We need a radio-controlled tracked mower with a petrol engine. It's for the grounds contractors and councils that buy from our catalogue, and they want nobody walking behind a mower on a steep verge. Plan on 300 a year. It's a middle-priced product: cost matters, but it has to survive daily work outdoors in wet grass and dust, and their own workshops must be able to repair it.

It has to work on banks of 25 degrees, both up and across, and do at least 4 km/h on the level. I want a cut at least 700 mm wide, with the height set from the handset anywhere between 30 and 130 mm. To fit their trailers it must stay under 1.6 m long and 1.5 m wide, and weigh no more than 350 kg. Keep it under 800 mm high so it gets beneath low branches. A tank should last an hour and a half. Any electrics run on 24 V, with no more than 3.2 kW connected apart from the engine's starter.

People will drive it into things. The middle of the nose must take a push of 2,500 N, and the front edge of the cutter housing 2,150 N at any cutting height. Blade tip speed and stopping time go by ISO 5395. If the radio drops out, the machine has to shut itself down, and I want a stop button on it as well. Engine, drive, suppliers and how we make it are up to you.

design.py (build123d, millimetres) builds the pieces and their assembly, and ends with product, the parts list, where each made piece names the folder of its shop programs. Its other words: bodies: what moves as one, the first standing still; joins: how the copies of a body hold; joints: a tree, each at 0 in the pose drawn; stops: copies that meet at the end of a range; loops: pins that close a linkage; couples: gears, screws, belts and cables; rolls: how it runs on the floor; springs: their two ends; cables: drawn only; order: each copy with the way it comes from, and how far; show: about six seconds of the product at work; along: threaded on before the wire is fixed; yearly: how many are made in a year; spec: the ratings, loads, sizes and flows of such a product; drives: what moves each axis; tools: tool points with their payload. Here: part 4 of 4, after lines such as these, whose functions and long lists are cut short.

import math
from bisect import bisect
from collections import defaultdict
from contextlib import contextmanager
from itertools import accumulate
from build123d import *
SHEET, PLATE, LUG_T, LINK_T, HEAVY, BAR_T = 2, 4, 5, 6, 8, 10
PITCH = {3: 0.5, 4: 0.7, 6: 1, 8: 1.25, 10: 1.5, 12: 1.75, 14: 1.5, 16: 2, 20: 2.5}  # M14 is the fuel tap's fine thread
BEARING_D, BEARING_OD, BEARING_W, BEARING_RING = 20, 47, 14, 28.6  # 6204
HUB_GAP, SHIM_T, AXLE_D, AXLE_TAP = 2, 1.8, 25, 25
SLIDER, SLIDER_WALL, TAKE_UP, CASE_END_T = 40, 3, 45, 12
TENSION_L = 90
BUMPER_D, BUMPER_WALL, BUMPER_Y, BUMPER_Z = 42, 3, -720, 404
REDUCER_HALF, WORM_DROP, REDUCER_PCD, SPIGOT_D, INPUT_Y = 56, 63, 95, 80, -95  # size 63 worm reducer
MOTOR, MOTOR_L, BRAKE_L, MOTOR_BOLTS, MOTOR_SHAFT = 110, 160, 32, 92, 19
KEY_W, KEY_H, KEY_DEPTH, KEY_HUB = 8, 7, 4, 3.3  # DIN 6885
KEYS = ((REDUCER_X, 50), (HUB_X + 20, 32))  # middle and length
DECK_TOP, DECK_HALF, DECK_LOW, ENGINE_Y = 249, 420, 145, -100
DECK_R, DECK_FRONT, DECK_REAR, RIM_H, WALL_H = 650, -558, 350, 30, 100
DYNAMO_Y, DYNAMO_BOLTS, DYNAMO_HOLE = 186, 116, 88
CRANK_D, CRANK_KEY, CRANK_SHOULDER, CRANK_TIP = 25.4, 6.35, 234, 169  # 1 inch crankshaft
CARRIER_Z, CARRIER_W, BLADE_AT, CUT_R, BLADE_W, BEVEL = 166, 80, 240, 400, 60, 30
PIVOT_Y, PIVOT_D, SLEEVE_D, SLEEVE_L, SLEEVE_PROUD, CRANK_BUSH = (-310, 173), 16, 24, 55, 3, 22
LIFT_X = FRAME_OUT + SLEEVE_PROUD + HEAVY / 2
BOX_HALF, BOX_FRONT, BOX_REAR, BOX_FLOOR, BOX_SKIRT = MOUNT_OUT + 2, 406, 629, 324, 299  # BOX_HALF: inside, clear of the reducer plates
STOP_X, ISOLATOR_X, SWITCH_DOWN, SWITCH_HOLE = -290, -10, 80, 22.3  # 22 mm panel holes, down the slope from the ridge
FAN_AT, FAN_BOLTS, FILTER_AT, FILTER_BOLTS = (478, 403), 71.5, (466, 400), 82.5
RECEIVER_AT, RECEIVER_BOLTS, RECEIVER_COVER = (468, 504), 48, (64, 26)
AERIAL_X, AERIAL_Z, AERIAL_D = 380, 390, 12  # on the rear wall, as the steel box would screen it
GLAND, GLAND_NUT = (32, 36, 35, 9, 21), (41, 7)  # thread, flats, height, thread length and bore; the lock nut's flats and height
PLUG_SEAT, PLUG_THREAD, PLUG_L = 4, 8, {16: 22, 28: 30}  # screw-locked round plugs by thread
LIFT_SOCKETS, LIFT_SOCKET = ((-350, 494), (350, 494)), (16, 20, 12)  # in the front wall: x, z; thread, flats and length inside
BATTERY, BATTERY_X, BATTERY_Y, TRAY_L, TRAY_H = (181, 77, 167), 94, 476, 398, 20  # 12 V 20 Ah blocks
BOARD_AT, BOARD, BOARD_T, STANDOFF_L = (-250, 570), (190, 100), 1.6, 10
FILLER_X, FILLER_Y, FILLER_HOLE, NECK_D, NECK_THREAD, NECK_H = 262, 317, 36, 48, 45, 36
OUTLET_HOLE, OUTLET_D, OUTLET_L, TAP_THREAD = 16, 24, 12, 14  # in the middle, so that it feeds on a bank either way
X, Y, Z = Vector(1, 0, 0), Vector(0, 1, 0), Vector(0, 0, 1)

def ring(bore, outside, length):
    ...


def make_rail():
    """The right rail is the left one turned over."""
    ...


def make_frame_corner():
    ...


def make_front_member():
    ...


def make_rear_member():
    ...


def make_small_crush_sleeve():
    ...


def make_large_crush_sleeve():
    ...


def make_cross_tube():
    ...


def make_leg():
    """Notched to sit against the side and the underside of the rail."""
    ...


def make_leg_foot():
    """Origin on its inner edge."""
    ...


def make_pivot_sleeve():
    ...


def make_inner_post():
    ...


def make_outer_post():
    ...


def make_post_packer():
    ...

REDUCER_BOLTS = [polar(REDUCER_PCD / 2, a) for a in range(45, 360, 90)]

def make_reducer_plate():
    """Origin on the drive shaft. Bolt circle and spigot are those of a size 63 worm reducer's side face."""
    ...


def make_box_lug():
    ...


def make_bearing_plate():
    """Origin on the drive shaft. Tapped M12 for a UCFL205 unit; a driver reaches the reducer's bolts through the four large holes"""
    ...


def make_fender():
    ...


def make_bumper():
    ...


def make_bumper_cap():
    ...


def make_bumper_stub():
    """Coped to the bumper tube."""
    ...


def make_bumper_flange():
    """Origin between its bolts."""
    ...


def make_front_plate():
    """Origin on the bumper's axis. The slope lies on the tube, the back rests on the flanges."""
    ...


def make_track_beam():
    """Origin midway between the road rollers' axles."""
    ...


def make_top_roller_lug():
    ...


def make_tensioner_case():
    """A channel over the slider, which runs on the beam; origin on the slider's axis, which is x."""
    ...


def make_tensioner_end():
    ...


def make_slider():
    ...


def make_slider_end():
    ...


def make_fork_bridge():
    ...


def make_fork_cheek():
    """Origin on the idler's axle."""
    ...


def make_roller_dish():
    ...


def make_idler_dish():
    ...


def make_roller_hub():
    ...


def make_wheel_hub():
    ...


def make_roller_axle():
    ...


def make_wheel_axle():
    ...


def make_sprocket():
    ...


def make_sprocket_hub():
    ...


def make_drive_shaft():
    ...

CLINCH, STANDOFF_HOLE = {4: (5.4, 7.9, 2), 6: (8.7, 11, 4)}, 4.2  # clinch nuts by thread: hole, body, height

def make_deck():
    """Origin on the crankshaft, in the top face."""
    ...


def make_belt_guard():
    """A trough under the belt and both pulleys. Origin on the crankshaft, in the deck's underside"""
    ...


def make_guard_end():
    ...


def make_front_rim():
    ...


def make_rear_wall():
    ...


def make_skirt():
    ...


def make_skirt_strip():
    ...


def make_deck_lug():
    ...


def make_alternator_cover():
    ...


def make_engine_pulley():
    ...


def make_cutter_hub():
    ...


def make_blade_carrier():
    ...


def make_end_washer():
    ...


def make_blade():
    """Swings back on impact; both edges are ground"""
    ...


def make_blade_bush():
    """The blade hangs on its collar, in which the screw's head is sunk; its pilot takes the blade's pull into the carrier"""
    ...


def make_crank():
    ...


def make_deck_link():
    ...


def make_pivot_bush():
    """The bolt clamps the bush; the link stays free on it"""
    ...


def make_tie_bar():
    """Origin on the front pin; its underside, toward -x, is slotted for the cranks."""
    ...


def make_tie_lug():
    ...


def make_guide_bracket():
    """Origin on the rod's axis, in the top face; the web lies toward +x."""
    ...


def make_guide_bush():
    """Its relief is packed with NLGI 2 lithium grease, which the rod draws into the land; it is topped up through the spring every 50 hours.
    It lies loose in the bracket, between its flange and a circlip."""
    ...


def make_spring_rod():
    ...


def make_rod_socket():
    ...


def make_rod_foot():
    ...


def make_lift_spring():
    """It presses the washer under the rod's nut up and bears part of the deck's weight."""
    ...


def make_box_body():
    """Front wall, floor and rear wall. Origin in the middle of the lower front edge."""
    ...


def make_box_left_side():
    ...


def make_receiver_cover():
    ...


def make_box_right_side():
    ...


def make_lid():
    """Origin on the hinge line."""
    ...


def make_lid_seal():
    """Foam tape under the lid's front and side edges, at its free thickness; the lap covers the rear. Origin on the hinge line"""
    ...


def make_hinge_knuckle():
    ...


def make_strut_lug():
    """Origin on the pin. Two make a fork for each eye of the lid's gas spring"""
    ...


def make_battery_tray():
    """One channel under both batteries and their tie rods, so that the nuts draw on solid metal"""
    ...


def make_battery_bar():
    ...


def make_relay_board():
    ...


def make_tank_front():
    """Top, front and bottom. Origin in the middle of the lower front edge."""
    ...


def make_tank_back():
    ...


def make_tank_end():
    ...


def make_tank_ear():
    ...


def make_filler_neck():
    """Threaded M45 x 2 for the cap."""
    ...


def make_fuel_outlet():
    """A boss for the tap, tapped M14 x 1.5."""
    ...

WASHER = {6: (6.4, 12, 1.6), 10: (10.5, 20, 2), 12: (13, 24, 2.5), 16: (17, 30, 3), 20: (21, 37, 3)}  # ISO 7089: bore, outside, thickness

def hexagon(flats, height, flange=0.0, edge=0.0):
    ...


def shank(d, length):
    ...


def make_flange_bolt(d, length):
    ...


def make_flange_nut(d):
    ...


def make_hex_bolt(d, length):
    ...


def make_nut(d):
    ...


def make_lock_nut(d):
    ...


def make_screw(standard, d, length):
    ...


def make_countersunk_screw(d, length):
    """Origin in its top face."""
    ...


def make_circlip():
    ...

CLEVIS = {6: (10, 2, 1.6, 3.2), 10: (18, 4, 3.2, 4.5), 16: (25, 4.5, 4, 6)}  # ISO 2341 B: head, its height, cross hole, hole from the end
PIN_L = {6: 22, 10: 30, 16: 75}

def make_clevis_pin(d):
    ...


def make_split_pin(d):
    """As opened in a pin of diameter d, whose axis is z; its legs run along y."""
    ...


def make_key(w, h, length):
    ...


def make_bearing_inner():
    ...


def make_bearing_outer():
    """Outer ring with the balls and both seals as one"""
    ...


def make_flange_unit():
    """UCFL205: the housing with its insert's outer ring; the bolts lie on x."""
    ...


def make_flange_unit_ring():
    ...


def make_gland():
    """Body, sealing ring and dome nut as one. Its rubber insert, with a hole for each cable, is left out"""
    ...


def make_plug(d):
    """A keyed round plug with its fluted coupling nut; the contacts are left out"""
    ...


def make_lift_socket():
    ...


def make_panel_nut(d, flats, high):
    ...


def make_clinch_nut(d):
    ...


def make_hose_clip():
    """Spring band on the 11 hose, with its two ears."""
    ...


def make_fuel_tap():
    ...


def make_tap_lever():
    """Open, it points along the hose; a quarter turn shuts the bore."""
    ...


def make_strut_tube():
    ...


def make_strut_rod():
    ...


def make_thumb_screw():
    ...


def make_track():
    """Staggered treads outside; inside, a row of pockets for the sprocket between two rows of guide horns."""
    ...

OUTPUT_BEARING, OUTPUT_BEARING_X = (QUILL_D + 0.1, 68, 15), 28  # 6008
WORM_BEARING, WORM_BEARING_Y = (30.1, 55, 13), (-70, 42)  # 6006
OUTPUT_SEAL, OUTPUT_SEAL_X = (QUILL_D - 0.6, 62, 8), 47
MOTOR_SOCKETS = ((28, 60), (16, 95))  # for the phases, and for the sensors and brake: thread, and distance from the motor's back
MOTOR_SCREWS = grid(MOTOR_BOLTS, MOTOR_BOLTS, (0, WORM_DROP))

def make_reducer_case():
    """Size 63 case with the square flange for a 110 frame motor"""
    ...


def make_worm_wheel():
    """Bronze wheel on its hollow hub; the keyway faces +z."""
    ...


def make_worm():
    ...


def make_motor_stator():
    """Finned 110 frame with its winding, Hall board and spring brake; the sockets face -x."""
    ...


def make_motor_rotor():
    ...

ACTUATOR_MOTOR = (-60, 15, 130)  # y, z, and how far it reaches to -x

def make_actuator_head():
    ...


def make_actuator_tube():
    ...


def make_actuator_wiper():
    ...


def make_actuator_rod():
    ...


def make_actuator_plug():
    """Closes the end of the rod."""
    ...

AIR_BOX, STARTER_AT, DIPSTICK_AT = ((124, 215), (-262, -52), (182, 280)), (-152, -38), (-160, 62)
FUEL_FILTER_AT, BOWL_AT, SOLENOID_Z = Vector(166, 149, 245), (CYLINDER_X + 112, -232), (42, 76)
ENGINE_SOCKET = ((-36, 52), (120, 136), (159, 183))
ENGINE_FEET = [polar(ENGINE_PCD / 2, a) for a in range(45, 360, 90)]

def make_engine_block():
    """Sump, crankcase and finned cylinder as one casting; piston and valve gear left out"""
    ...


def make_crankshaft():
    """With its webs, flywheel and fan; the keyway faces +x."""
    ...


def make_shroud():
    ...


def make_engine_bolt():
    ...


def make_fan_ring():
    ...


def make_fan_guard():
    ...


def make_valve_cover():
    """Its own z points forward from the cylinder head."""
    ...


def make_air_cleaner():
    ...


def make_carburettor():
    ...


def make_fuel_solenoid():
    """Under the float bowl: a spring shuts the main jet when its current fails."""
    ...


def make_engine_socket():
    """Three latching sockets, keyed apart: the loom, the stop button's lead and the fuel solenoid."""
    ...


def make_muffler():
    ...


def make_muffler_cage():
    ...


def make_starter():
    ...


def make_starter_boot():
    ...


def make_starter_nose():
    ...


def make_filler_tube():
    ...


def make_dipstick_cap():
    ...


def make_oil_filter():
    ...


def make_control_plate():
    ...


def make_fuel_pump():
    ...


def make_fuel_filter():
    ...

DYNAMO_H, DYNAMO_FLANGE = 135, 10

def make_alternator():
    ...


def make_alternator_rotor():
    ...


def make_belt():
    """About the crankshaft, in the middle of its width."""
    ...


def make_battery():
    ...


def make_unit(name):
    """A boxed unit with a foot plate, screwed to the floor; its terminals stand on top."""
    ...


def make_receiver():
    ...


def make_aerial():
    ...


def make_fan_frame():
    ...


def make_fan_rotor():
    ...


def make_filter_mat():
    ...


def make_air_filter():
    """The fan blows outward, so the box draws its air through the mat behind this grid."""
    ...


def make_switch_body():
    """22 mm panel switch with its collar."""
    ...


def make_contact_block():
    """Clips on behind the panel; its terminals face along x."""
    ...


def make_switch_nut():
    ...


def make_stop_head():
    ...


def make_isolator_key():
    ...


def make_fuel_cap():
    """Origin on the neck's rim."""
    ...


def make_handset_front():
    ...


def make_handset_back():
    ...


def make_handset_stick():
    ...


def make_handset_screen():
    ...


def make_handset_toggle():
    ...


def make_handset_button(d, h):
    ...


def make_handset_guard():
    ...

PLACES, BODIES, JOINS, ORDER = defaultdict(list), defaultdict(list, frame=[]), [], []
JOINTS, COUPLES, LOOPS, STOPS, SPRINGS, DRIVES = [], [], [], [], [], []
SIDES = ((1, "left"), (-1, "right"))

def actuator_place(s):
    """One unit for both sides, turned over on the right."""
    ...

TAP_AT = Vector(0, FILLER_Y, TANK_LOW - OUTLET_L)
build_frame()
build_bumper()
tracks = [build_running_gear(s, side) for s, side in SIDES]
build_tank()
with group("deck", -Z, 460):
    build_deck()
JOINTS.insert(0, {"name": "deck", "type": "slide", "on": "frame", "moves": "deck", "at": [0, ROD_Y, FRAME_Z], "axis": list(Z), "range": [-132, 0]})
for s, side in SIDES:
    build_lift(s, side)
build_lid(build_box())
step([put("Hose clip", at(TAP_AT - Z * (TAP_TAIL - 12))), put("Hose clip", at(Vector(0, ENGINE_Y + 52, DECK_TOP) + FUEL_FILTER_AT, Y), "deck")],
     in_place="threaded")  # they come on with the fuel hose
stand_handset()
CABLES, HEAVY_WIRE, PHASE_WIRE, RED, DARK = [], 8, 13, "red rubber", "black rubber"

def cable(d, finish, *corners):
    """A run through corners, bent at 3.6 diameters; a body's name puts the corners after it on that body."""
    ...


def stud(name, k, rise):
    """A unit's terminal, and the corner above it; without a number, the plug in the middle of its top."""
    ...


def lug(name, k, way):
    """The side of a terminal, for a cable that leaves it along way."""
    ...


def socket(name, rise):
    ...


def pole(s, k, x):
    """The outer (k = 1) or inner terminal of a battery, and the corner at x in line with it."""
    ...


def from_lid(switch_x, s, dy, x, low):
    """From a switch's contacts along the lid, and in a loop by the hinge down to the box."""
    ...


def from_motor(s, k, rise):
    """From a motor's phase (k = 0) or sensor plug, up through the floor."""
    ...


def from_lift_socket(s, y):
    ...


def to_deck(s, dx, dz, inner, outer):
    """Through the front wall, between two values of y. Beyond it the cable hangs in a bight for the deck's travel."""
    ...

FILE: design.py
def lay_cables():
    receiver = lambda dy, x: [(BOX_HALF - 16, RECEIVER_AT[0] + dy, RECEIVER_AT[1]), (x, RECEIVER_AT[0] + dy, RECEIVER_AT[1])]
    starter, plug = Vector(STARTER_AT[0] - 52, ENGINE_Y + STARTER_AT[1], DECK_TOP + 50), Vector(0, DYNAMO_Y - 46, DECK_TOP + DYNAMO_H + 6)
    # Supply
    cable(HEAVY_WIRE, DARK, *pole(-1, -1, BATTERY_X - 77))
    cable(HEAVY_WIRE, RED, *pole(1, 1, 300), *stud("Breaker", 0, 390)[::-1])
    cable(HEAVY_WIRE, DARK, *pole(-1, 1, -235), (-155, 610, 380), (45, 610, 435), *stud("Bus bar", 4, 380)[::-1])
    cable(HEAVY_WIRE, RED, *from_lid(ISOLATOR_X, 1, 7, 290, 455), *stud("Breaker", 1, 400)[::-1])
    cable(HEAVY_WIRE, RED, *from_lid(ISOLATOR_X, 1, -7, 245, 455), (230, 550, 395), *stud("Bus bar", 3, 375)[::-1])
    cable(7, RED, lug("Breaker", 0, -Y), lug("Charge breaker", 1, Y))
    # Track drives
    cable(HEAVY_WIRE, RED, *stud("Bus bar", 2, 420), *stud("Contactor", 0, 425)[::-1])
    cable(HEAVY_WIRE, RED, *stud("Contactor", 1, 420), (140, 595, 450), *stud("Controller", 3, 405)[::-1])
    cable(HEAVY_WIRE, DARK, *stud("Bus bar", 5, 385), (45, 565, 420), *stud("Controller", 2, 410)[::-1])
    cable(PHASE_WIRE, DARK, *from_motor(1, 0, 385), (190, 535, 435), *stud("Controller", 5, 435)[::-1])
    cable(6, DARK, *from_motor(1, 1, 395), (200, 555, 440), *stud("Controller", 4, 465)[::-1])
    cable(PHASE_WIRE, DARK, *from_motor(-1, 0, 385), (-190, 535, 435), *stud("Controller", 0, 435)[::-1])
    cable(6, DARK, *from_motor(-1, 1, 395), (-200, 540, 452), *stud("Controller", 1, 452)[::-1])
    # Control
    cable(7, DARK, *stud("Bus bar", None, 380), (-75, 600, 425), *socket("supply", 410)[::-1])
    cable(4, DARK, *stud("Contactor", None, 420), (-85, 615, 440), *socket("contactor", 385)[::-1])
    cable(5, DARK, *from_lid(STOP_X, -1, -5, -325, 455), *socket("stop", 375)[::-1])
    cable(3, DARK, (12 - BOX_HALF, FAN_AT[0] + 39.8, FAN_AT[1]), (12 - BOX_HALF, 535, FAN_AT[1]), *socket("fan", 375)[::-1])
    cable(4, DARK, *receiver(-6, 370), (205, 525, 480), *socket("receiver", 375)[::-1])
    cable(4, DARK, *receiver(6, 370), (25, 600, 430), *stud("Controller", None, 385)[::-1])
    cable(3, DARK, (BOX_HALF - 9, RECEIVER_AT[0], RECEIVER_AT[1] - 24), (BOX_HALF - 9, RECEIVER_AT[0], 445), (AERIAL_X, 600, AERIAL_Z), (AERIAL_X, BOX_REAR - 10, AERIAL_Z))
    # Lift
    for (s, side), (x, z) in zip(SIDES, LIFT_SOCKETS[::-1]):
        start = (actuator_place(s) * Pos(abs(x) - LIFT_X, ACTUATOR_MOTOR[0], ACTUATOR_MOTOR[1] - s * 30)).position
        cable(6, DARK, f"{side} actuator", start, "frame", (x, start.Y, z), (x, BOX_FRONT - PLUG_SEAT - PLUG_L[LIFT_SOCKET[0]], z))
    cable(6, DARK, *from_lift_socket(1, 455), (45, 615, 395), (-195, 555, 405), *socket("left lift", 385)[::-1])
    cable(6, DARK, *from_lift_socket(-1, 445), *socket("right lift", 372)[::-1])
    # Starter, engine earth, engine loom, the stop button's ignition lead, fuel solenoid, alternator
    to_engine = lambda x, y: [(x, y, DECK_TOP + sum(ENGINE_SOCKET[2]) / 2) for y in (y, ENGINE_Y + ENGINE_SOCKET[1][1])]
    solenoid, charge = Vector(BOWL_AT[0], ENGINE_Y + BOWL_AT[1], DECK_TOP + SOLENOID_Z[0]), lug("Charge breaker", 0, -X)
    cable(HEAVY_WIRE, RED, *stud("Bus bar", 0, 390), (-85, 575, 405), (-250, 515, 365), *to_deck(-1, -4.5, 2, 450, 255),
          (-262, 20, 420), starter + Vector(-45, 70, 0), starter - X * 45, starter)
    cable(HEAVY_WIRE, DARK, *stud("Bus bar", 6, 380), (105, 600, 425), (-225, 520, 380), *to_deck(-1, 4.5, 2, 450, 255),
          (-200, 130, 430), (-150, 90, 345), (-40, 90, 345), (-40, 20, 345))
    cable(6, DARK, *socket("engine", 375), (-235, 560, 380), *to_deck(-1, 0, -5.5, 500, 300), (-190, 200, 350), (-130, 100, 420), *to_engine(-20, 70))
    cable(4, DARK, *from_lid(STOP_X, -1, 5, -335, 455), (-290, 470, 400), *to_deck(-1, 0, 7.8, 445, 255), (-215, 170, 450), (-120, 110, 440), *to_engine(8, 85))
    cable(3, DARK, "deck", *to_engine(36, 55)[::-1], (135, 45, 275), (135, -170, 265), solenoid - Z * 26, solenoid)
    # The alternator's leads pass outboard of the fuel hose and enter the cover from the front
    to_plug = lambda x, y: [(200, y, plug.Z), (x, y, plug.Z), plug + X * x]
    cable(7, RED, charge, charge - X * 39.5, *to_deck(1, 4, 4, 445, 255), (262, 105, 458), *to_plug(-6, 76))
    cable(7, DARK, *stud("Bus bar", 7, 385), (245, 560, 390), *to_deck(1, -4, -4, 445, 255), (250, 115, 450), *to_plug(6, 88))
    # Fuel hose
    inlet, outlet, low = Vector(0, ENGINE_Y + 46, DECK_TOP) + FUEL_FILTER_AT, TAP_AT - Z * 29, DECK_TOP + 23
    cable(11, DARK, outlet, (0, FILLER_Y, low), (200, 300, low), (200, 215, 320), "deck", (inlet.X, 180, inlet.Z), inlet)


lay_cables()


def copies(piece, shape):
    return [place * shape for place in PLACES[piece]]


if __name__ == "__main__":
    assembly = Compound(children=[
        *copies("Rear member", make_rear_member()),  # Rear member
        *copies("Rail", make_rail()),  # Rail
        *copies("Frame corner", make_frame_corner()),  # Frame corner
        *copies("Front member", make_front_member()),  # Front member
        *copies("Large crush sleeve", make_large_crush_sleeve()),  # Large crush sleeve
        *copies("Small crush sleeve", make_small_crush_sleeve()),  # Small crush sleeve
        *copies("Pivot sleeve", make_pivot_sleeve()),  # Pivot sleeve
        *copies("Leg", make_leg()),  # Leg
        *copies("Inner post", make_inner_post()),  # Inner post
        *copies("Post packer", make_post_packer()),  # Post packer
        *copies("Outer post", make_outer_post()),  # Outer post
        *copies("Track beam", make_track_beam()),  # Track beam
        *copies("Leg foot", make_leg_foot()),  # Leg foot
        *copies("Top roller lug", make_top_roller_lug()),  # Top roller lug
        *copies("Tensioner case", make_tensioner_case()),  # Tensioner case
        *copies("Tensioner end", make_tensioner_end()),  # Tensioner end
        *copies("Bearing plate", make_bearing_plate()),  # Bearing plate
        *copies("Cross tube", make_cross_tube()),  # Cross tube
        *copies("Reducer plate", make_reducer_plate()),  # Reducer plate
        *copies("Fender", make_fender()),  # Fender
        *copies("Box lug", make_box_lug()),  # Box lug
        *copies("Bumper", make_bumper()),  # Bumper
        *copies("Bumper cap", make_bumper_cap()),  # Bumper cap
        *copies("Bumper stub", make_bumper_stub()),  # Bumper stub
        *copies("Bumper flange", make_bumper_flange()),  # Bumper flange
        *copies("Front plate", make_front_plate()),  # Front plate
        *copies("Flange bolt M10x70", make_flange_bolt(10, 70)),  # Flange bolt M10x70
        *copies("Flange nut M10", make_flange_nut(10)),  # Flange nut M10
        *copies("Slider", make_slider()),  # Slider
        *copies("Slider end", make_slider_end()),  # Slider end
        *copies("Fork bridge", make_fork_bridge()),  # Fork bridge
        *copies("Fork cheek", make_fork_cheek()),  # Fork cheek
        *copies("Tension screw", make_hex_bolt(12, TENSION_L)),  # Tension screw
        *copies("Nut M12", make_nut(12)),  # Nut M12
        *copies("Flange bearing ring", make_flange_unit_ring()),  # Flange bearing ring
        *copies("Flange bearing", make_flange_unit()),  # Flange bearing
        *copies("Flange bolt M12x35", make_flange_bolt(12, 35)),  # Flange bolt M12x35
        *copies("Flange nut M12", make_flange_nut(12)),  # Flange nut M12
        *copies("Drive shaft", make_drive_shaft()),  # Drive shaft
        *copies("Key 8x7x50", make_key(KEY_W, KEY_H, 50)),  # Key 8x7x50
        *copies("Key 8x7x32", make_key(KEY_W, KEY_H, 32)),  # Key 8x7x32
        *copies("Worm", make_worm()),  # Worm
        *copies("Worm wheel", make_worm_wheel()),  # Worm wheel
        *copies("Reducer case", make_reducer_case()),  # Reducer case
        *copies("Reducer output bearing", ring(*OUTPUT_BEARING)),  # Reducer output bearing
        *copies("Reducer seal", ring(*OUTPUT_SEAL)),  # Reducer seal
        *copies("Reducer worm bearing", ring(*WORM_BEARING)),  # Reducer worm bearing
        *copies("Motor stator", make_motor_stator()),  # Motor stator
        *copies("Motor rotor", make_motor_rotor()),  # Motor rotor
        *copies("Socket screw M8x25", make_screw("ISO4762", 8, 25)),  # Socket screw M8x25
        *copies("Phase plug", make_plug(28)),  # Phase plug
        *copies("Sensor plug", make_plug(16)),  # Sensor plug
        *copies("Flange bolt M8x20", make_flange_bolt(8, 20)),  # Flange bolt M8x20
        *copies("End washer", make_end_washer()),  # End washer
        *copies("Flange bolt M12x25", make_flange_bolt(12, 25)),  # Flange bolt M12x25
        *copies("Sprocket hub", make_sprocket_hub()),  # Sprocket hub
        *copies("Sprocket", make_sprocket()),  # Sprocket
        *copies("Flange bolt M10x40", make_flange_bolt(10, 40)),  # Flange bolt M10x40
        *copies("Flange nut M16", make_flange_nut(16)),  # Flange nut M16
        *copies("Roller hub", make_roller_hub()),  # Roller hub
        *copies("Roller dish", make_roller_dish()),  # Roller dish
        *copies("Roller axle", make_roller_axle()),  # Roller axle
        *copies("Bearing outer", make_bearing_outer()),  # Bearing outer
        *copies("Bearing inner", make_bearing_inner()),  # Bearing inner
        *copies("Axle shim", ring(BEARING_D + 0.1, 28, SHIM_T)),  # Axle shim
        *copies("Wheel hub", make_wheel_hub()),  # Wheel hub
        *copies("Wheel axle", make_wheel_axle()),  # Wheel axle
        *copies("Idler dish", make_idler_dish()),  # Idler dish
        *copies("Large washer", ring(13, 37, 3)),  # Large washer
        *copies("Track", make_track()),  # Track
        *copies("Tank front", make_tank_front()),  # Tank front
        *copies("Tank back", make_tank_back()),  # Tank back
        *copies("Tank end", make_tank_end()),  # Tank end
        *copies("Tank ear", make_tank_ear()),  # Tank ear
        *copies("Filler neck", make_filler_neck()),  # Filler neck
        *copies("Fuel outlet", make_fuel_outlet()),  # Fuel outlet
        *copies("Fuel tap", make_fuel_tap()),  # Fuel tap
        *copies("Tap lever", make_tap_lever()),  # Tap lever
        *copies("Flange bolt M8x65", make_flange_bolt(8, 65)),  # Flange bolt M8x65
        *copies("Flange nut M8", make_flange_nut(8)),  # Flange nut M8
        *copies("Fuel cap", make_fuel_cap()),  # Fuel cap
        *copies("Deck", make_deck()),  # Deck
        *copies("Front rim", make_front_rim()),  # Front rim
        *copies("Rear wall", make_rear_wall()),  # Rear wall
        *copies("Deck lug", make_deck_lug()),  # Deck lug
        *copies("Skirt", make_skirt()),  # Skirt
        *copies("Skirt strip", make_skirt_strip()),  # Skirt strip
        *copies("Flange bolt M6x20", make_flange_bolt(6, 20)),  # Flange bolt M6x20
        *copies("Lock nut M6", make_lock_nut(6)),  # Lock nut M6
        *copies("Rod foot", make_rod_foot()),  # Rod foot
        *copies("Rod socket", make_rod_socket()),  # Rod socket
        *copies("Flange bolt M10x30", make_flange_bolt(10, 30)),  # Flange bolt M10x30
        *copies("Spring rod", make_spring_rod()),  # Spring rod
        *copies("Flange bolt M10x25", make_flange_bolt(10, 25)),  # Flange bolt M10x25
        *copies("Engine block", make_engine_block()),  # Engine block
        *copies("Crankshaft", make_crankshaft()),  # Crankshaft
        *copies("Shroud", make_shroud()),  # Shroud
        *copies("Fan ring", make_fan_ring()),  # Fan ring
        *copies("Fan guard", make_fan_guard()),  # Fan guard
        *copies("Air cleaner", make_air_cleaner()),  # Air cleaner
        *copies("Carburettor", make_carburettor()),  # Carburettor
        *copies("Muffler", make_muffler()),  # Muffler
        *copies("Muffler cage", make_muffler_cage()),  # Muffler cage
        *copies("Starter", make_starter()),  # Starter
        *copies("Starter nose", make_starter_nose()),  # Starter nose
        *copies("Filler tube", make_filler_tube()),  # Filler tube
        *copies("Control plate", make_control_plate()),  # Control plate
        *copies("Fuel pump", make_fuel_pump()),  # Fuel pump
        *copies("Engine socket", make_engine_socket()),  # Engine socket
        *copies("Engine bolt", make_engine_bolt()),  # Engine bolt
        *copies("Fuel solenoid", make_fuel_solenoid()),  # Fuel solenoid
        *copies("Starter boot", make_starter_boot()),  # Starter boot
        *copies("Valve cover", make_valve_cover()),  # Valve cover
        *copies("Dipstick cap", make_dipstick_cap()),  # Dipstick cap
        *copies("Oil filter", make_oil_filter()),  # Oil filter
        *copies("Fuel filter", make_fuel_filter()),  # Fuel filter
        *copies("Alternator", make_alternator()),  # Alternator
        *copies("Alternator rotor", make_alternator_rotor()),  # Alternator rotor
        *copies("Flange bolt M8x25", make_flange_bolt(8, 25)),  # Flange bolt M8x25
        *copies("Alternator cover", make_alternator_cover()),  # Alternator cover
        *copies("Flange bolt M6x16", make_flange_bolt(6, 16)),  # Flange bolt M6x16
        *copies("Flange nut M6", make_flange_nut(6)),  # Flange nut M6
        *copies("Crankshaft key", make_key(CRANK_KEY, CRANK_KEY, 60)),  # Crankshaft key
        *copies("Engine pulley", make_engine_pulley()),  # Engine pulley
        *copies("Belt", make_belt()),  # Belt
        *copies("Belt guard", make_belt_guard()),  # Belt guard
        *copies("Guard end", make_guard_end()),  # Guard end
        *copies("Flange bolt M6x12", make_flange_bolt(6, 12)),  # Flange bolt M6x12
        *copies("Cutter hub", make_cutter_hub()),  # Cutter hub
        *copies("Blade carrier", make_blade_carrier()),  # Blade carrier
        *copies("Pivot bush", make_pivot_bush()),  # Pivot bush
        *copies("Blade", make_blade()),  # Blade
        *copies("Blade bush", make_blade_bush()),  # Blade bush
        *copies("Countersunk screw M12x40", make_countersunk_screw(12, 40)),  # Countersunk screw M12x40
        *copies("Washer M12", ring(*WASHER[12])),  # Washer M12
        *copies("Lock nut M12", make_lock_nut(12)),  # Lock nut M12
        *copies("Crankshaft bolt", hexagon(16, 7) + shank(11.1, 38)),  # Crankshaft bolt
        *copies("Guide bracket", make_guide_bracket()),  # Guide bracket
        *copies("Guide bush", make_guide_bush()),  # Guide bush
        *copies("Circlip", make_circlip()),  # Circlip
        *copies("Button screw M8x65", make_screw("ISO7380", 8, 65)),  # Button screw M8x65
        *copies("Lift spring", make_lift_spring()),  # Lift spring
        *copies("Washer M20", ring(*WASHER[20])),  # Washer M20
        *copies("Lock nut M20", make_lock_nut(20)),  # Lock nut M20
        *copies("Crank", make_crank()),  # Crank
        *copies("Crank bush", ring(PIVOT_D + 0.05, CRANK_BUSH + 0.04, HEAVY)),  # Crank bush
        *copies("Deck link", make_deck_link()),  # Deck link
        *copies("Flange bolt M12x30", make_flange_bolt(12, 30)),  # Flange bolt M12x30
        *copies("Clevis pin 16", make_clevis_pin(16)),  # Clevis pin 16
        *copies("Washer M16", ring(*WASHER[16])),  # Washer M16
        *copies("Split pin 16", make_split_pin(16)),  # Split pin 16
        *copies("Tie bar", make_tie_bar()),  # Tie bar
        *copies("Tie lug", make_tie_lug()),  # Tie lug
        *copies("Clevis pin 10", make_clevis_pin(10)),  # Clevis pin 10
        *copies("Washer M10", ring(*WASHER[10])),  # Washer M10
        *copies("Split pin 10", make_split_pin(10)),  # Split pin 10
        *copies("Actuator head", make_actuator_head()),  # Actuator head
        *copies("Actuator rod", make_actuator_rod()),  # Actuator rod
        *copies("Actuator tube", make_actuator_tube()),  # Actuator tube
        *copies("Actuator wiper", make_actuator_wiper()),  # Actuator wiper
        *copies("Actuator plug", make_actuator_plug()),  # Actuator plug
        *copies("Pivot bolt M10x50", make_hex_bolt(10, 50)),  # Pivot bolt M10x50
        *copies("Lock nut M10", make_lock_nut(10)),  # Lock nut M10
        *copies("Pivot bolt M10x45", make_hex_bolt(10, 45)),  # Pivot bolt M10x45
        *copies("Box body", make_box_body()),  # Box body
        *copies("Box left side", make_box_left_side()),  # Box left side
        *copies("Box right side", make_box_right_side()),  # Box right side
        *copies("Battery tray", make_battery_tray()),  # Battery tray
        *copies("Hinge knuckle", make_hinge_knuckle()),  # Hinge knuckle
        *copies("Strut lug", make_strut_lug()),  # Strut lug
        *copies("Clinch nut M6", make_clinch_nut(6)),  # Clinch nut M6
        *copies("Clinch nut M4", make_clinch_nut(4)),  # Clinch nut M4
        *copies("Standoff", ring(3, STANDOFF_HOLE, STANDOFF_L)),  # Standoff
        *copies("Lift socket", make_lift_socket()),  # Lift socket
        *copies("Lift socket nut", make_panel_nut(LIFT_SOCKET[0], 22, 5)),  # Lift socket nut
        *copies("Lift plug", make_plug(16)),  # Lift plug
        *copies("Gland M32", make_gland()),  # Gland M32
        *copies("Gland nut M32", make_panel_nut(GLAND[0], *GLAND_NUT)),  # Gland nut M32
        *copies("Aerial", make_aerial()),  # Aerial
        *copies("Aerial nut", make_panel_nut(AERIAL_D, 17, 4)),  # Aerial nut
        *copies("Fan frame", make_fan_frame()),  # Fan frame
        *copies("Fan rotor", make_fan_rotor()),  # Fan rotor
        *copies("Button screw M4x35", make_screw("ISO7380", 4, 35)),  # Button screw M4x35
        *copies("Lock nut M4", make_lock_nut(4)),  # Lock nut M4
        *copies("Air filter", make_air_filter()),  # Air filter
        *copies("Filter mat", make_filter_mat()),  # Filter mat
        *copies("Button screw M4x16", make_screw("ISO7380", 4, 16)),  # Button screw M4x16
        *copies("Receiver", make_receiver()),  # Receiver
        *copies("Receiver cover", make_receiver_cover()),  # Receiver cover
        *copies("Controller", make_unit("Controller")),  # Controller
        *copies("Pan screw M4x10", make_screw("ISO7045", 4, 10)),  # Pan screw M4x10
        *copies("Breaker", make_unit("Breaker")),  # Breaker
        *copies("Charge breaker", make_unit("Charge breaker")),  # Charge breaker
        *copies("Contactor", make_unit("Contactor")),  # Contactor
        *copies("Bus bar", make_unit("Bus bar")),  # Bus bar
        *copies("Relay board", make_relay_board()),  # Relay board
        *copies("Pan screw M3x6", make_screw("ISO7045", 3, 6)),  # Pan screw M3x6
        *copies("Battery", make_battery()),  # Battery
        *copies("Battery bar", make_battery_bar()),  # Battery bar
        *copies("Rod M6x200", shank(6, 200)),  # Rod M6x200
        *copies("Flange bolt M8x12", make_flange_bolt(8, 12)),  # Flange bolt M8x12
        *copies("Lid", make_lid()),  # Lid
        *copies("Lid seal", make_lid_seal()),  # Lid seal
        *copies("Strut tube", make_strut_tube()),  # Strut tube
        *copies("Strut rod", make_strut_rod()),  # Strut rod
        *copies("Clevis pin 6", make_clevis_pin(6)),  # Clevis pin 6
        *copies("Washer M6", ring(*WASHER[6])),  # Washer M6
        *copies("Split pin 6", make_split_pin(6)),  # Split pin 6
        *copies("Stop body", make_switch_body()),  # Stop body
        *copies("Stop head", make_stop_head()),  # Stop head
        *copies("Stop nut", make_switch_nut()),  # Stop nut
        *copies("Stop contacts", make_contact_block()),  # Stop contacts
        *copies("Isolator body", make_switch_body()),  # Isolator body
        *copies("Isolator key", make_isolator_key()),  # Isolator key
        *copies("Isolator nut", make_switch_nut()),  # Isolator nut
        *copies("Isolator contacts", make_contact_block()),  # Isolator contacts
        *copies("Socket screw M6x70", make_screw("ISO4762", 6, 70)),  # Socket screw M6x70
        *copies("Lid screw", make_thumb_screw()),  # Lid screw
        *copies("Hose clip", make_hose_clip()),  # Hose clip
        *copies("Handset front", make_handset_front()),  # Handset front
        *copies("Handset back", make_handset_back()),  # Handset back
        *copies("Handset screen", make_handset_screen()),  # Handset screen
        *copies("Handset dial", make_handset_button(20, 12)),  # Handset dial
        *copies("Handset stick", make_handset_stick()),  # Handset stick
        *copies("Handset guard", make_handset_guard()),  # Handset guard
        *copies("Handset toggle", make_handset_toggle()),  # Handset toggle
        *copies("Handset button", make_handset_button(8, 3)),  # Handset button
    ])


# ======================================================================== Product
BLACK, ZINC, YELLOW_ZINC = "black paint", "zinc steel", "#c9a548 zinc steel"


def made(material, finish, *names):
    return {name: {"folder": name.lower().replace(" ", "_"), "material": material, "finish": finish} for name in names}


def bought(name, material, finish, grams, **more):
    return {"bought": name, "material": material, "finish": finish, "grams": grams, **more}


def thread(d, start, end, male=False, pitch=None):
    return {"male": male, "d": d, "pitch": pitch or PITCH[d], "from": list(start), "to": list(end)}


def unit(name, parts):
    """The parts of one bought unit: material, finish, grams and, for some, threads."""
    return {piece: bought(name, *part[:3], **({"threads": part[3]} if len(part) > 3 else {})) for piece, part in parts.items()}


def fasteners():
    """Bolts, screws and nuts are named by their kind and size."""
    standards = {"Nut": "ISO4032", "Lock nut": "ISO10511", "Button screw": "ISO7380", "Pan screw": "ISO7045", "Socket screw": "ISO4762",
                 "Countersunk screw": "ISO10642", "Washer": "ISO7089", "Rod": "ROD", "Clinch nut": "CLINCH"}
    pieces = {}
    for piece in PLACES:
        kind, _, size = piece.rpartition(" M")
        if kind in standards:
            pieces[piece] = {"bought": f"{standards[kind]} M{size}", **({"finish": ZINC} if size.startswith("4x") else {})}
        elif kind == "Flange bolt":
            d, length = map(int, size.split("x"))
            pieces[piece] = {"bought": f"hex flange bolt M{d} x {length}, class 8.8, zinc plated, DIN 6921", "material": "steel, class 8.8", "finish": YELLOW_ZINC,
                             "threads": [thread(d, (0, 0, -1), (0, 0, -length), male=True)]}
        elif kind == "Flange nut":
            pieces[piece] = {"bought": f"serrated flange nut M{size}, class 8, zinc plated, DIN 6923", "material": "steel, class 8", "finish": ZINC,
                             "threads": [thread(int(size), (0, 0, 0), (0, 0, int(size)))]}
    return pieces


PIECES = {
    **made("mild steel S235", BLACK, "Rear member", "Rail", "Frame corner", "Front member", "Pivot sleeve", "Leg", "Inner post", "Post packer", "Outer post",
           "Track beam", "Top roller lug", "Tensioner case", "Tensioner end", "Cross tube", "Reducer plate", "Fender",
           "Bumper", "Bumper cap", "Bumper stub", "Bumper flange", "Front plate", "Slider", "Slider end", "Fork bridge", "Fork cheek",
           "Deck", "Front rim", "Rear wall", "Deck lug", "Skirt strip", "Guide bracket", "Tie bar", "Tie lug", "Tank ear", "Filler neck", "Fuel outlet",
           "Battery bar", "Hinge knuckle", "Strut lug", "Small crush sleeve", "Large crush sleeve", "Leg foot", "Box lug"),
    **made("steel DC01", BLACK, "Alternator cover", "Box body", "Box left side", "Box right side", "Battery tray", "Lid", "Tank front", "Tank back", "Tank end",
           "Belt guard", "Guard end", "Receiver cover"),
    **made("structural steel S355", BLACK, "Bearing plate", "Sprocket", "Crank", "Deck link", "Blade carrier", "Rod foot", "Rod socket"),
    **made("steel DC01", ZINC, "Roller dish", "Idler dish"),
    **made("mild steel S235", ZINC, "Roller hub", "Wheel hub"),
    **made("structural steel S355", ZINC, "End washer"),
    **made("alloy steel 42CrMo4", ZINC, "Spring rod"),
    **made("steel C45", ZINC, "Roller axle", "Wheel axle", "Sprocket hub", "Engine pulley", "Cutter hub"),
    **made("steel C45", "blackened steel", "Pivot bush"),
    **made("alloy steel 42CrMo4", "blackened steel", "Drive shaft", "Blade", "Blade bush"),
    **made("acetal (POM)", "black plastic", "Guide bush"),
    **made("spring steel", ZINC, "Lift spring"),
    **made("rubber EPDM", "dark grey rubber", "Skirt"),
    **made("FR4", "green", "Relay board"),
    **fasteners(),
    "Track": bought("rubber track 180 x 72 x 42 with steel cords and cross bars", "rubber", "#3a3a3c rubber", 19000),
    **unit("sealed ball bearing 6204-2RS, 20 x 47 x 14", {
        "Bearing outer": ("bearing steel 100Cr6", "bright steel", 76), "Bearing inner": ("bearing steel 100Cr6", "bright steel", 30)}),
    "Axle shim": bought("shim ring 20 x 28 x 1.8, steel, DIN 988", "steel", "steel", 4.2),
    "Circlip": {"bought": "external circlip DIN471 35 x 1.5", "material": "spring steel", "finish": "blackened steel"},
    "Large washer": bought("large washer ISO7093 M12, 37 x 3, zinc steel", "mild steel", ZINC, 22),
    "Tension screw": {"bought": f"ISO4017 M12x{TENSION_L}"},
    **{f"Key 8x7x{length}": {"bought": f"parallel key DIN6885 A 8 x 7 x {length}, steel C45", "material": "steel C45", "finish": "bright steel"} for _, length in KEYS},
    "Crankshaft key": {"bought": "parallel key 1/4 x 1/4 inch x 60, steel C45", "material": "steel C45", "finish": "bright steel"},
    "Crankshaft bolt": bought("hexagon bolt 7/16-20 UNF x 1 1/2, grade 8", "steel", YELLOW_ZINC, 41, threads=[thread(11.1, (0, 0, -5), (0, 0, -38), True, 1.27)]),
    "Crank bush": bought("sintered bronze bush 16 x 22 x 8", "sintered bronze, oil-soaked", "bronze", 10),
    **{f"Clevis pin {d}": {"bought": f"clevis pin ISO2341 B {d} x {length}, zinc-plated", "material": "free-cutting steel", "finish": ZINC}
       for d, length in PIN_L.items()},
    **{f"Pivot bolt M10x{length}": bought(f"hexagon bolt ISO4014 M10 x {length}, class 8.8, zinc plated", "steel, class 8.8", ZINC, 40,
                                          threads=[thread(10, (0, 0, 26 - length), (0, 0, -length), male=True)]) for length in (45, 50)},
    **{f"Split pin {d}": {"bought": f"opened split pin ISO1234 {CLEVIS[d][2]:g}, in {d} mm pin, zinc-plated steel", "material": "mild steel", "finish": ZINC} for d in CLEVIS},
    **unit("two-bolt flange bearing, size 205, bore 25, sealed, with grease nipple", {
        "Flange bearing": ("cast iron", BLACK, 535), "Flange bearing ring": ("bearing steel 100Cr6", "bright steel", 86)}),
    **unit("worm gear reducer, size 63, 30 : 1, hollow output 25, oil bath", {
        "Reducer case": ("aluminium", BLACK, 3300, [thread(8, (s * REDUCER_HALF, *p), (s * (REDUCER_HALF - 16), *p)) for s in (-1, 1) for p in REDUCER_BOLTS]
                         + [thread(8, (x, INPUT_Y, z), (x, INPUT_Y + 12, z)) for x, z in MOTOR_SCREWS]),
        "Worm": ("steel", "bright steel", 550), "Worm wheel": ("bronze on a cast iron hub", "bronze", 1900), "Reducer output bearing": ("bearing steel", "bright steel", 190),
        "Reducer worm bearing": ("bearing steel", "bright steel", 115), "Reducer seal": ("rubber NBR", "black rubber", 20)}),
    **unit("brushless motor 24 V 1150 W, 4.8 N m at 2300 rpm, 2800 rpm at light load, at least 80 % efficient, 110 frame, Hall sensors, spring brake and two sockets", {
        "Motor stator": ("aluminium, steel and copper", "#4a5260 paint", 5600,
                         [thread(d, *[(-MOTOR / 2 - PLUG_SEAT - out, INPUT_Y - MOTOR_L + y, WORM_DROP) for out in (0, PLUG_THREAD)], True, 1) for d, y in MOTOR_SOCKETS]),
        "Motor rotor": ("steel", "bright steel", 2500)}),
    **{piece: bought(f"keyed round plug M{d}, {poles}, IP67, with coupling nut", "PA6 and brass", "black plastic", grams,
                     threads=[thread(d, (0, 0, 0), (0, 0, PLUG_THREAD), pitch=1)])
       for piece, d, poles, grams in (("Phase plug", 28, "3 poles, 80 A", 45), ("Sensor plug", 16, "8 poles, 5 A", 12), ("Lift plug", 16, "5 poles, 10 A", 12))},
    **unit("keyed panel socket M16, 5 poles, 10 A, IP67, with lock nut", {
        "Lift socket": ("PA6 and brass", "black plastic", 12, [thread(16, (0, 0, z), (0, 0, z + length), True, 1)
                                                               for z, length in ((-LIFT_SOCKET[2], LIFT_SOCKET[2]), (PLUG_SEAT, PLUG_THREAD))]),
        "Lift socket nut": ("pa6", "black plastic", 2, [thread(16, (0, 0, 0), (0, 0, 5), pitch=1)])}),
    **unit("electric linear actuator 24 V 3.5 A, 2500 N, 8 mm/s, stroke 100, with Hall pulse output and adjustable limit switches", {
        "Actuator head": ("zinc and steel", "#222226 paint", 1500), "Actuator tube": ("aluminium", "aluminium", 330),
        "Actuator wiper": ("pa6", "black plastic", 10), "Actuator rod": ("aluminium", "aluminium", 330), "Actuator plug": ("pa6", "black plastic", 1)}),
    **unit("vertical-shaft petrol engine (four-stroke motor) 452 cc, 16 hp, 24 V electric start, automatic choke, fuel solenoid, governor set to 2200 rpm, shaft 25.4", {
        "Engine block": ("aluminium", "aluminium", 12500, [thread(10, (*p, 0), (*p, 26)) for p in ENGINE_FEET]),
        "Crankshaft": ("steel", "dark steel", 10500, [thread(11.1, (0, 0, CRANK_TIP - DECK_TOP), (0, 0, CRANK_TIP - DECK_TOP + 34), pitch=1.27)]),
        "Shroud": ("PP", "#2e2f34 plastic", 1300), "Fan ring": ("PP", "#d9483b plastic", 70), "Fan guard": ("PP", "#26262a plastic", 60),
        "Air cleaner": ("PP", "#2e2f34 plastic", 600), "Carburettor": ("aluminium", "aluminium", 550), "Muffler": ("steel", BLACK, 1700),
        "Muffler cage": ("steel", "dark steel", 350), "Starter": ("steel", BLACK, 1700), "Starter nose": ("aluminium", "aluminium", 450),
        "Filler tube": ("PP", "black plastic", 70), "Control plate": ("steel", ZINC, 220), "Fuel pump": ("PA6", "black plastic", 130),
        "Valve cover": ("aluminium", "aluminium", 260), "Dipstick cap": ("PA6", "#f2c12e plastic", 35),
        "Oil filter": ("steel", BLACK, 280), "Fuel filter": ("PA6", "white plastic", 30), "Fuel solenoid": ("steel and copper", ZINC, 70),
        "Engine socket": ("PA6", "black plastic", 30), "Engine bolt": ("steel", ZINC, 5), "Starter boot": ("PVC", "red rubber", 4)}),
    **unit("alternator 28 V 70 A with regulator and section A pulley", {
        "Alternator": ("aluminium and copper", "aluminium", 3200), "Alternator rotor": ("steel", ZINC, 2800)}),
    "Belt": bought("cogged V-belt AX, 13 x 8, inside length 900", "rubber", "black rubber", 98),
    "Standoff": {"bought": f"STANDOFF M3x{STANDOFF_L}"},
    "Lid screw": bought("knurled thumb screw M6 x 12, with collar and locking patch, head 24 x 15", "steel", ZINC, 28, threads=[thread(6, (0, 0, 0), (0, 0, -12), male=True)]),
    **unit("gas spring with eyes 6/15, stroke 60, length 185, 150 N", {"Strut tube": ("mild steel S235", BLACK, 53), "Strut rod": ("steel C35", "chrome", 27)}),
    **unit("cable gland M32 x 1.5, nylon, IP68, with insert and lock nut", {
        "Gland M32": ("pa6", "black plastic", 32, [thread(GLAND[0], (0, 0, 0), (0, 0, -GLAND[3]), True, 1.5)]),
        "Gland nut M32": ("pa6", "black plastic", 4, [thread(GLAND[0], (0, 0, 0), (0, 0, GLAND_NUT[1]), pitch=1.5)])}),
    "Lid seal": bought("self-adhesive EPDM foam tape 10 x 6, 1.3 m", "foam", "black rubber", 10),
    **unit("puck aerial 2.4 GHz, 46 x 15, M12 stud, sealed, with coaxial lead", {
        "Aerial": ("ABS and brass", "black plastic", 35, [thread(AERIAL_D, (0, 0, 0), (0, 0, -10), True, 1)]),
        "Aerial nut": ("brass", "nickel", 4, [thread(AERIAL_D, (0, 0, 0), (0, 0, 4), pitch=1)])}),
    **unit("fuel tap (plug valve) M14 x 1.5 with FKM seals and a barbed tail for 6 mm hose", {
        "Fuel tap": ("brass", "nickel", 70, [thread(TAP_THREAD, (0, 0, 0), (0, 0, -10), male=True)]), "Tap lever": ("brass", "nickel", 25)}),
    "Hose clip": bought("spring band hose clip 11, 8 wide", "spring steel", ZINC, 2),
    **unit("axial fan 80 x 80 x 25, 24 V 2.4 W", {
        "Fan frame": ("pbt, glass-filled", "black plastic", 44), "Fan rotor": ("pbt, glass-filled", "dark grey plastic", 30)}),
    **unit("fan filter 92 mm, grid with a splash-proof mat", {"Air filter": ("ABS", "#46464a plastic", 22), "Filter mat": ("felt", "#26262a plastic", 2)}),
    "Receiver": bought("radio receiver 2.4 GHz, 5 V, 8 channels, with fail-safe", "ABS", "black plastic", 22),
    "Controller": bought("two-channel brushless motor controller 24 V, 2 x 80 A, 2 x 125 A peak, supply limit set to 60 A, with brake outputs and keyed sockets", "aluminium", "black paint", 1200),
    "Breaker": bought("circuit breaker 24 V 125 A, surface mount", "PBT", "white plastic", 190),
    "Charge breaker": bought("circuit breaker 24 V 80 A, surface mount", "PBT", "white plastic", 170),

    "Contactor": bought("contactor 24 V 200 A", "PBT", "black plastic", 380),
    "Bus bar": bought("two-pole distribution block 250 A, with covered studs and a 20 A blade fuse", "PBT", "light grey plastic", 210),
    "Battery": bought("sealed lead-acid AGM starter battery 12 V 20 Ah", "ABS and lead", "#1f5f58 plastic", 6000),
    **unit("latching mushroom stop switch for a 22 mm hole, one break and one make contact, 24 V 6 A", {
        "Stop contacts": ("pa6", "black plastic", 26), "Stop body": ("pa6", "black plastic", 16, [thread(22, (0, 0, -13), (0, 0, -0.5), True, 1.5)]),
        "Stop head": ("pa6", "red plastic", 14), "Stop nut": ("pa6", "grey plastic", 2, [thread(22, (0, 0, -8), (0, 0, -2), pitch=1.5)])}),
    **unit("battery isolator key switch 22 mm, 24 V 200 A", {
        "Isolator contacts": ("pa6 and copper", "black plastic", 70), "Isolator body": ("pa6", "black plastic", 16, [thread(22, (0, 0, -13), (0, 0, -0.5), True, 1.5)]),
        "Isolator key": ("pa6", "red plastic", 6), "Isolator nut": ("pa6", "grey plastic", 2, [thread(22, (0, 0, -8), (0, 0, -2), pitch=1.5)])}),
    "Fuel cap": bought("fuel cap M45 x 2 with NBR seal, two-way vent (out at 7 kPa, in at 2 kPa) and roll-over ball valve", "aluminium", "#2a8fd8 paint", 70, threads=[thread(NECK_THREAD, (0, 0, -12), (0, 0, 0), pitch=2)]),
    **unit("radio handset 2.4 GHz with two sticks, display and its own cells", {
        "Handset front": ("ABS", "#12b2cc plastic", 420), "Handset back": ("ABS", "#303238 plastic", 380), "Handset screen": ("glass", "#20262a plastic", 25),
        "Handset dial": ("ABS", "black plastic", 4), "Handset stick": ("ABS", "black plastic", 18), "Handset guard": ("aluminium", BLACK, 22),
        "Handset toggle": ("steel", "chrome", 4), "Handset button": ("ABS", "black plastic", 0.2)}),
}
PIECES["Tensioner end"]["threads"] = [thread(12, (-CASE_END_T / 2, 0, 0), (CASE_END_T / 2, 0, 0))]
PIECES["Fuel outlet"]["threads"] = [thread(TAP_THREAD, (0, 0, 0), (0, 0, OUTLET_L))]

product = {
    "name": "Remote-controlled tracked mower",
    "yearly": 300,
    "pieces": PIECES,
    "bodies": dict(BODIES),
    "joins": JOINS,
    "joints": JOINTS,
    "stops": STOPS,
    "loops": LOOPS,
    "couples": COUPLES,
    "springs": SPRINGS,
    "drives": DRIVES,
    "tools": [{"on": "Blade carrier-1", "at": [0, ENGINE_Y, CARRIER_Z], "payload_kg": 0}],
    # Supply: 24 V 20 Ah from two blocks in series; breaker 125 A, then isolator, then bus bar. The 16 mm2 cables bear the breaker's current.
    #   The alternator (28 V, 70 A, 10 mm2) feeds the battery through its own 80 A breaker, ahead of the main one: key off leaves the bus dead,
    #   and the battery stays on the alternator.
    # Drive rail, 24 V, 60 A: bus bar, contactor, controller. Each channel feeds one track motor (3 x 10 mm2, 80 A), and reads its Hall sensors
    #   and lifts its 24 V brake through the thin cable beside it. The controller trades speed for torque: 60 A hold the rated pull up to 2 km/h.
    # Starter rail, 24 V, 80 A for seconds: bus bar to the starter's solenoid, back through the engine's earth cable.
    # Control rail, 24 V, 20 A fuse in the bus bar: relay board, with 16 A relays. F2 (10 A) feeds the lift through K5; K1 and K2 reverse the left
    #   actuator, K3 and K4 the right (3.5 A each), and the one whose Hall pulses run 1 mm ahead waits. F1 (5 A) feeds the fan and the stop circuit:
    #   K6 pulls the starter's solenoid, K7 earths the ignition when it drops, K8 holds the contactor, K5 and the fuel solenoid.
    # Logic rail, 5 V, 80 mA from the relay board: its microcontroller, the actuators' Hall sensors and the receiver, whose pulses go to the
    #   controller and the relay board.
    # Stop: the button's break contact drops K9, which feeds all coils and only holds itself: the contactor opens, the brakes close, the lift stands
    #   and the fuel is shut. Its make contact earths the ignition by a lead of its own. Only turning the key off and on sets K9 again.
    #   Radio loss drops K7 and K8; a pulled plug or a broken loom drops the fuel solenoid.
    # Fuel: tank, tap, hose, filter, pulse pump, carburettor.
    "cables": CABLES,
    "order": ORDER,
    "rolls": {"along": [0, -1, 0], "wheels": [["left track", "Sprocket-1"], ["right track", "Sprocket-2"]]},
    "show": [{"move": {"left lift": -50, "right lift": -50, "cutter": -720}, "seconds": 1.5},
             {"move": {"roll": 700, "cutter": -3600, "fan": 2880}, "seconds": 2.5, "steady": True},
             {"move": {"left lift": 0, "right lift": 0, "cutter": -4320}, "seconds": 1},
             {"move": {"roll": 0}, "seconds": 1.5}],
    "spec": {"size": [1320, 1420, None], "grams": 300000, "volts": 24, "watts": 3200,
             "work": [{"drive": "left lift", "by": "motor", "out": "deck", "travel": 130, "newtons": 450, "rated": 2500}],
             "loads": [{"joint": "left track", "newton_metres": 160}, {"on": "Bumper-1", "newtons": 2500, "way": list(Y), "at": [0, BUMPER_Y, BUMPER_Z]},
                       {"on": "Front rim-1", "newtons": 2150, "way": list(Y), "at": [0, DECK_FRONT, DECK_TOP - RIM_H / 2]}]},
}
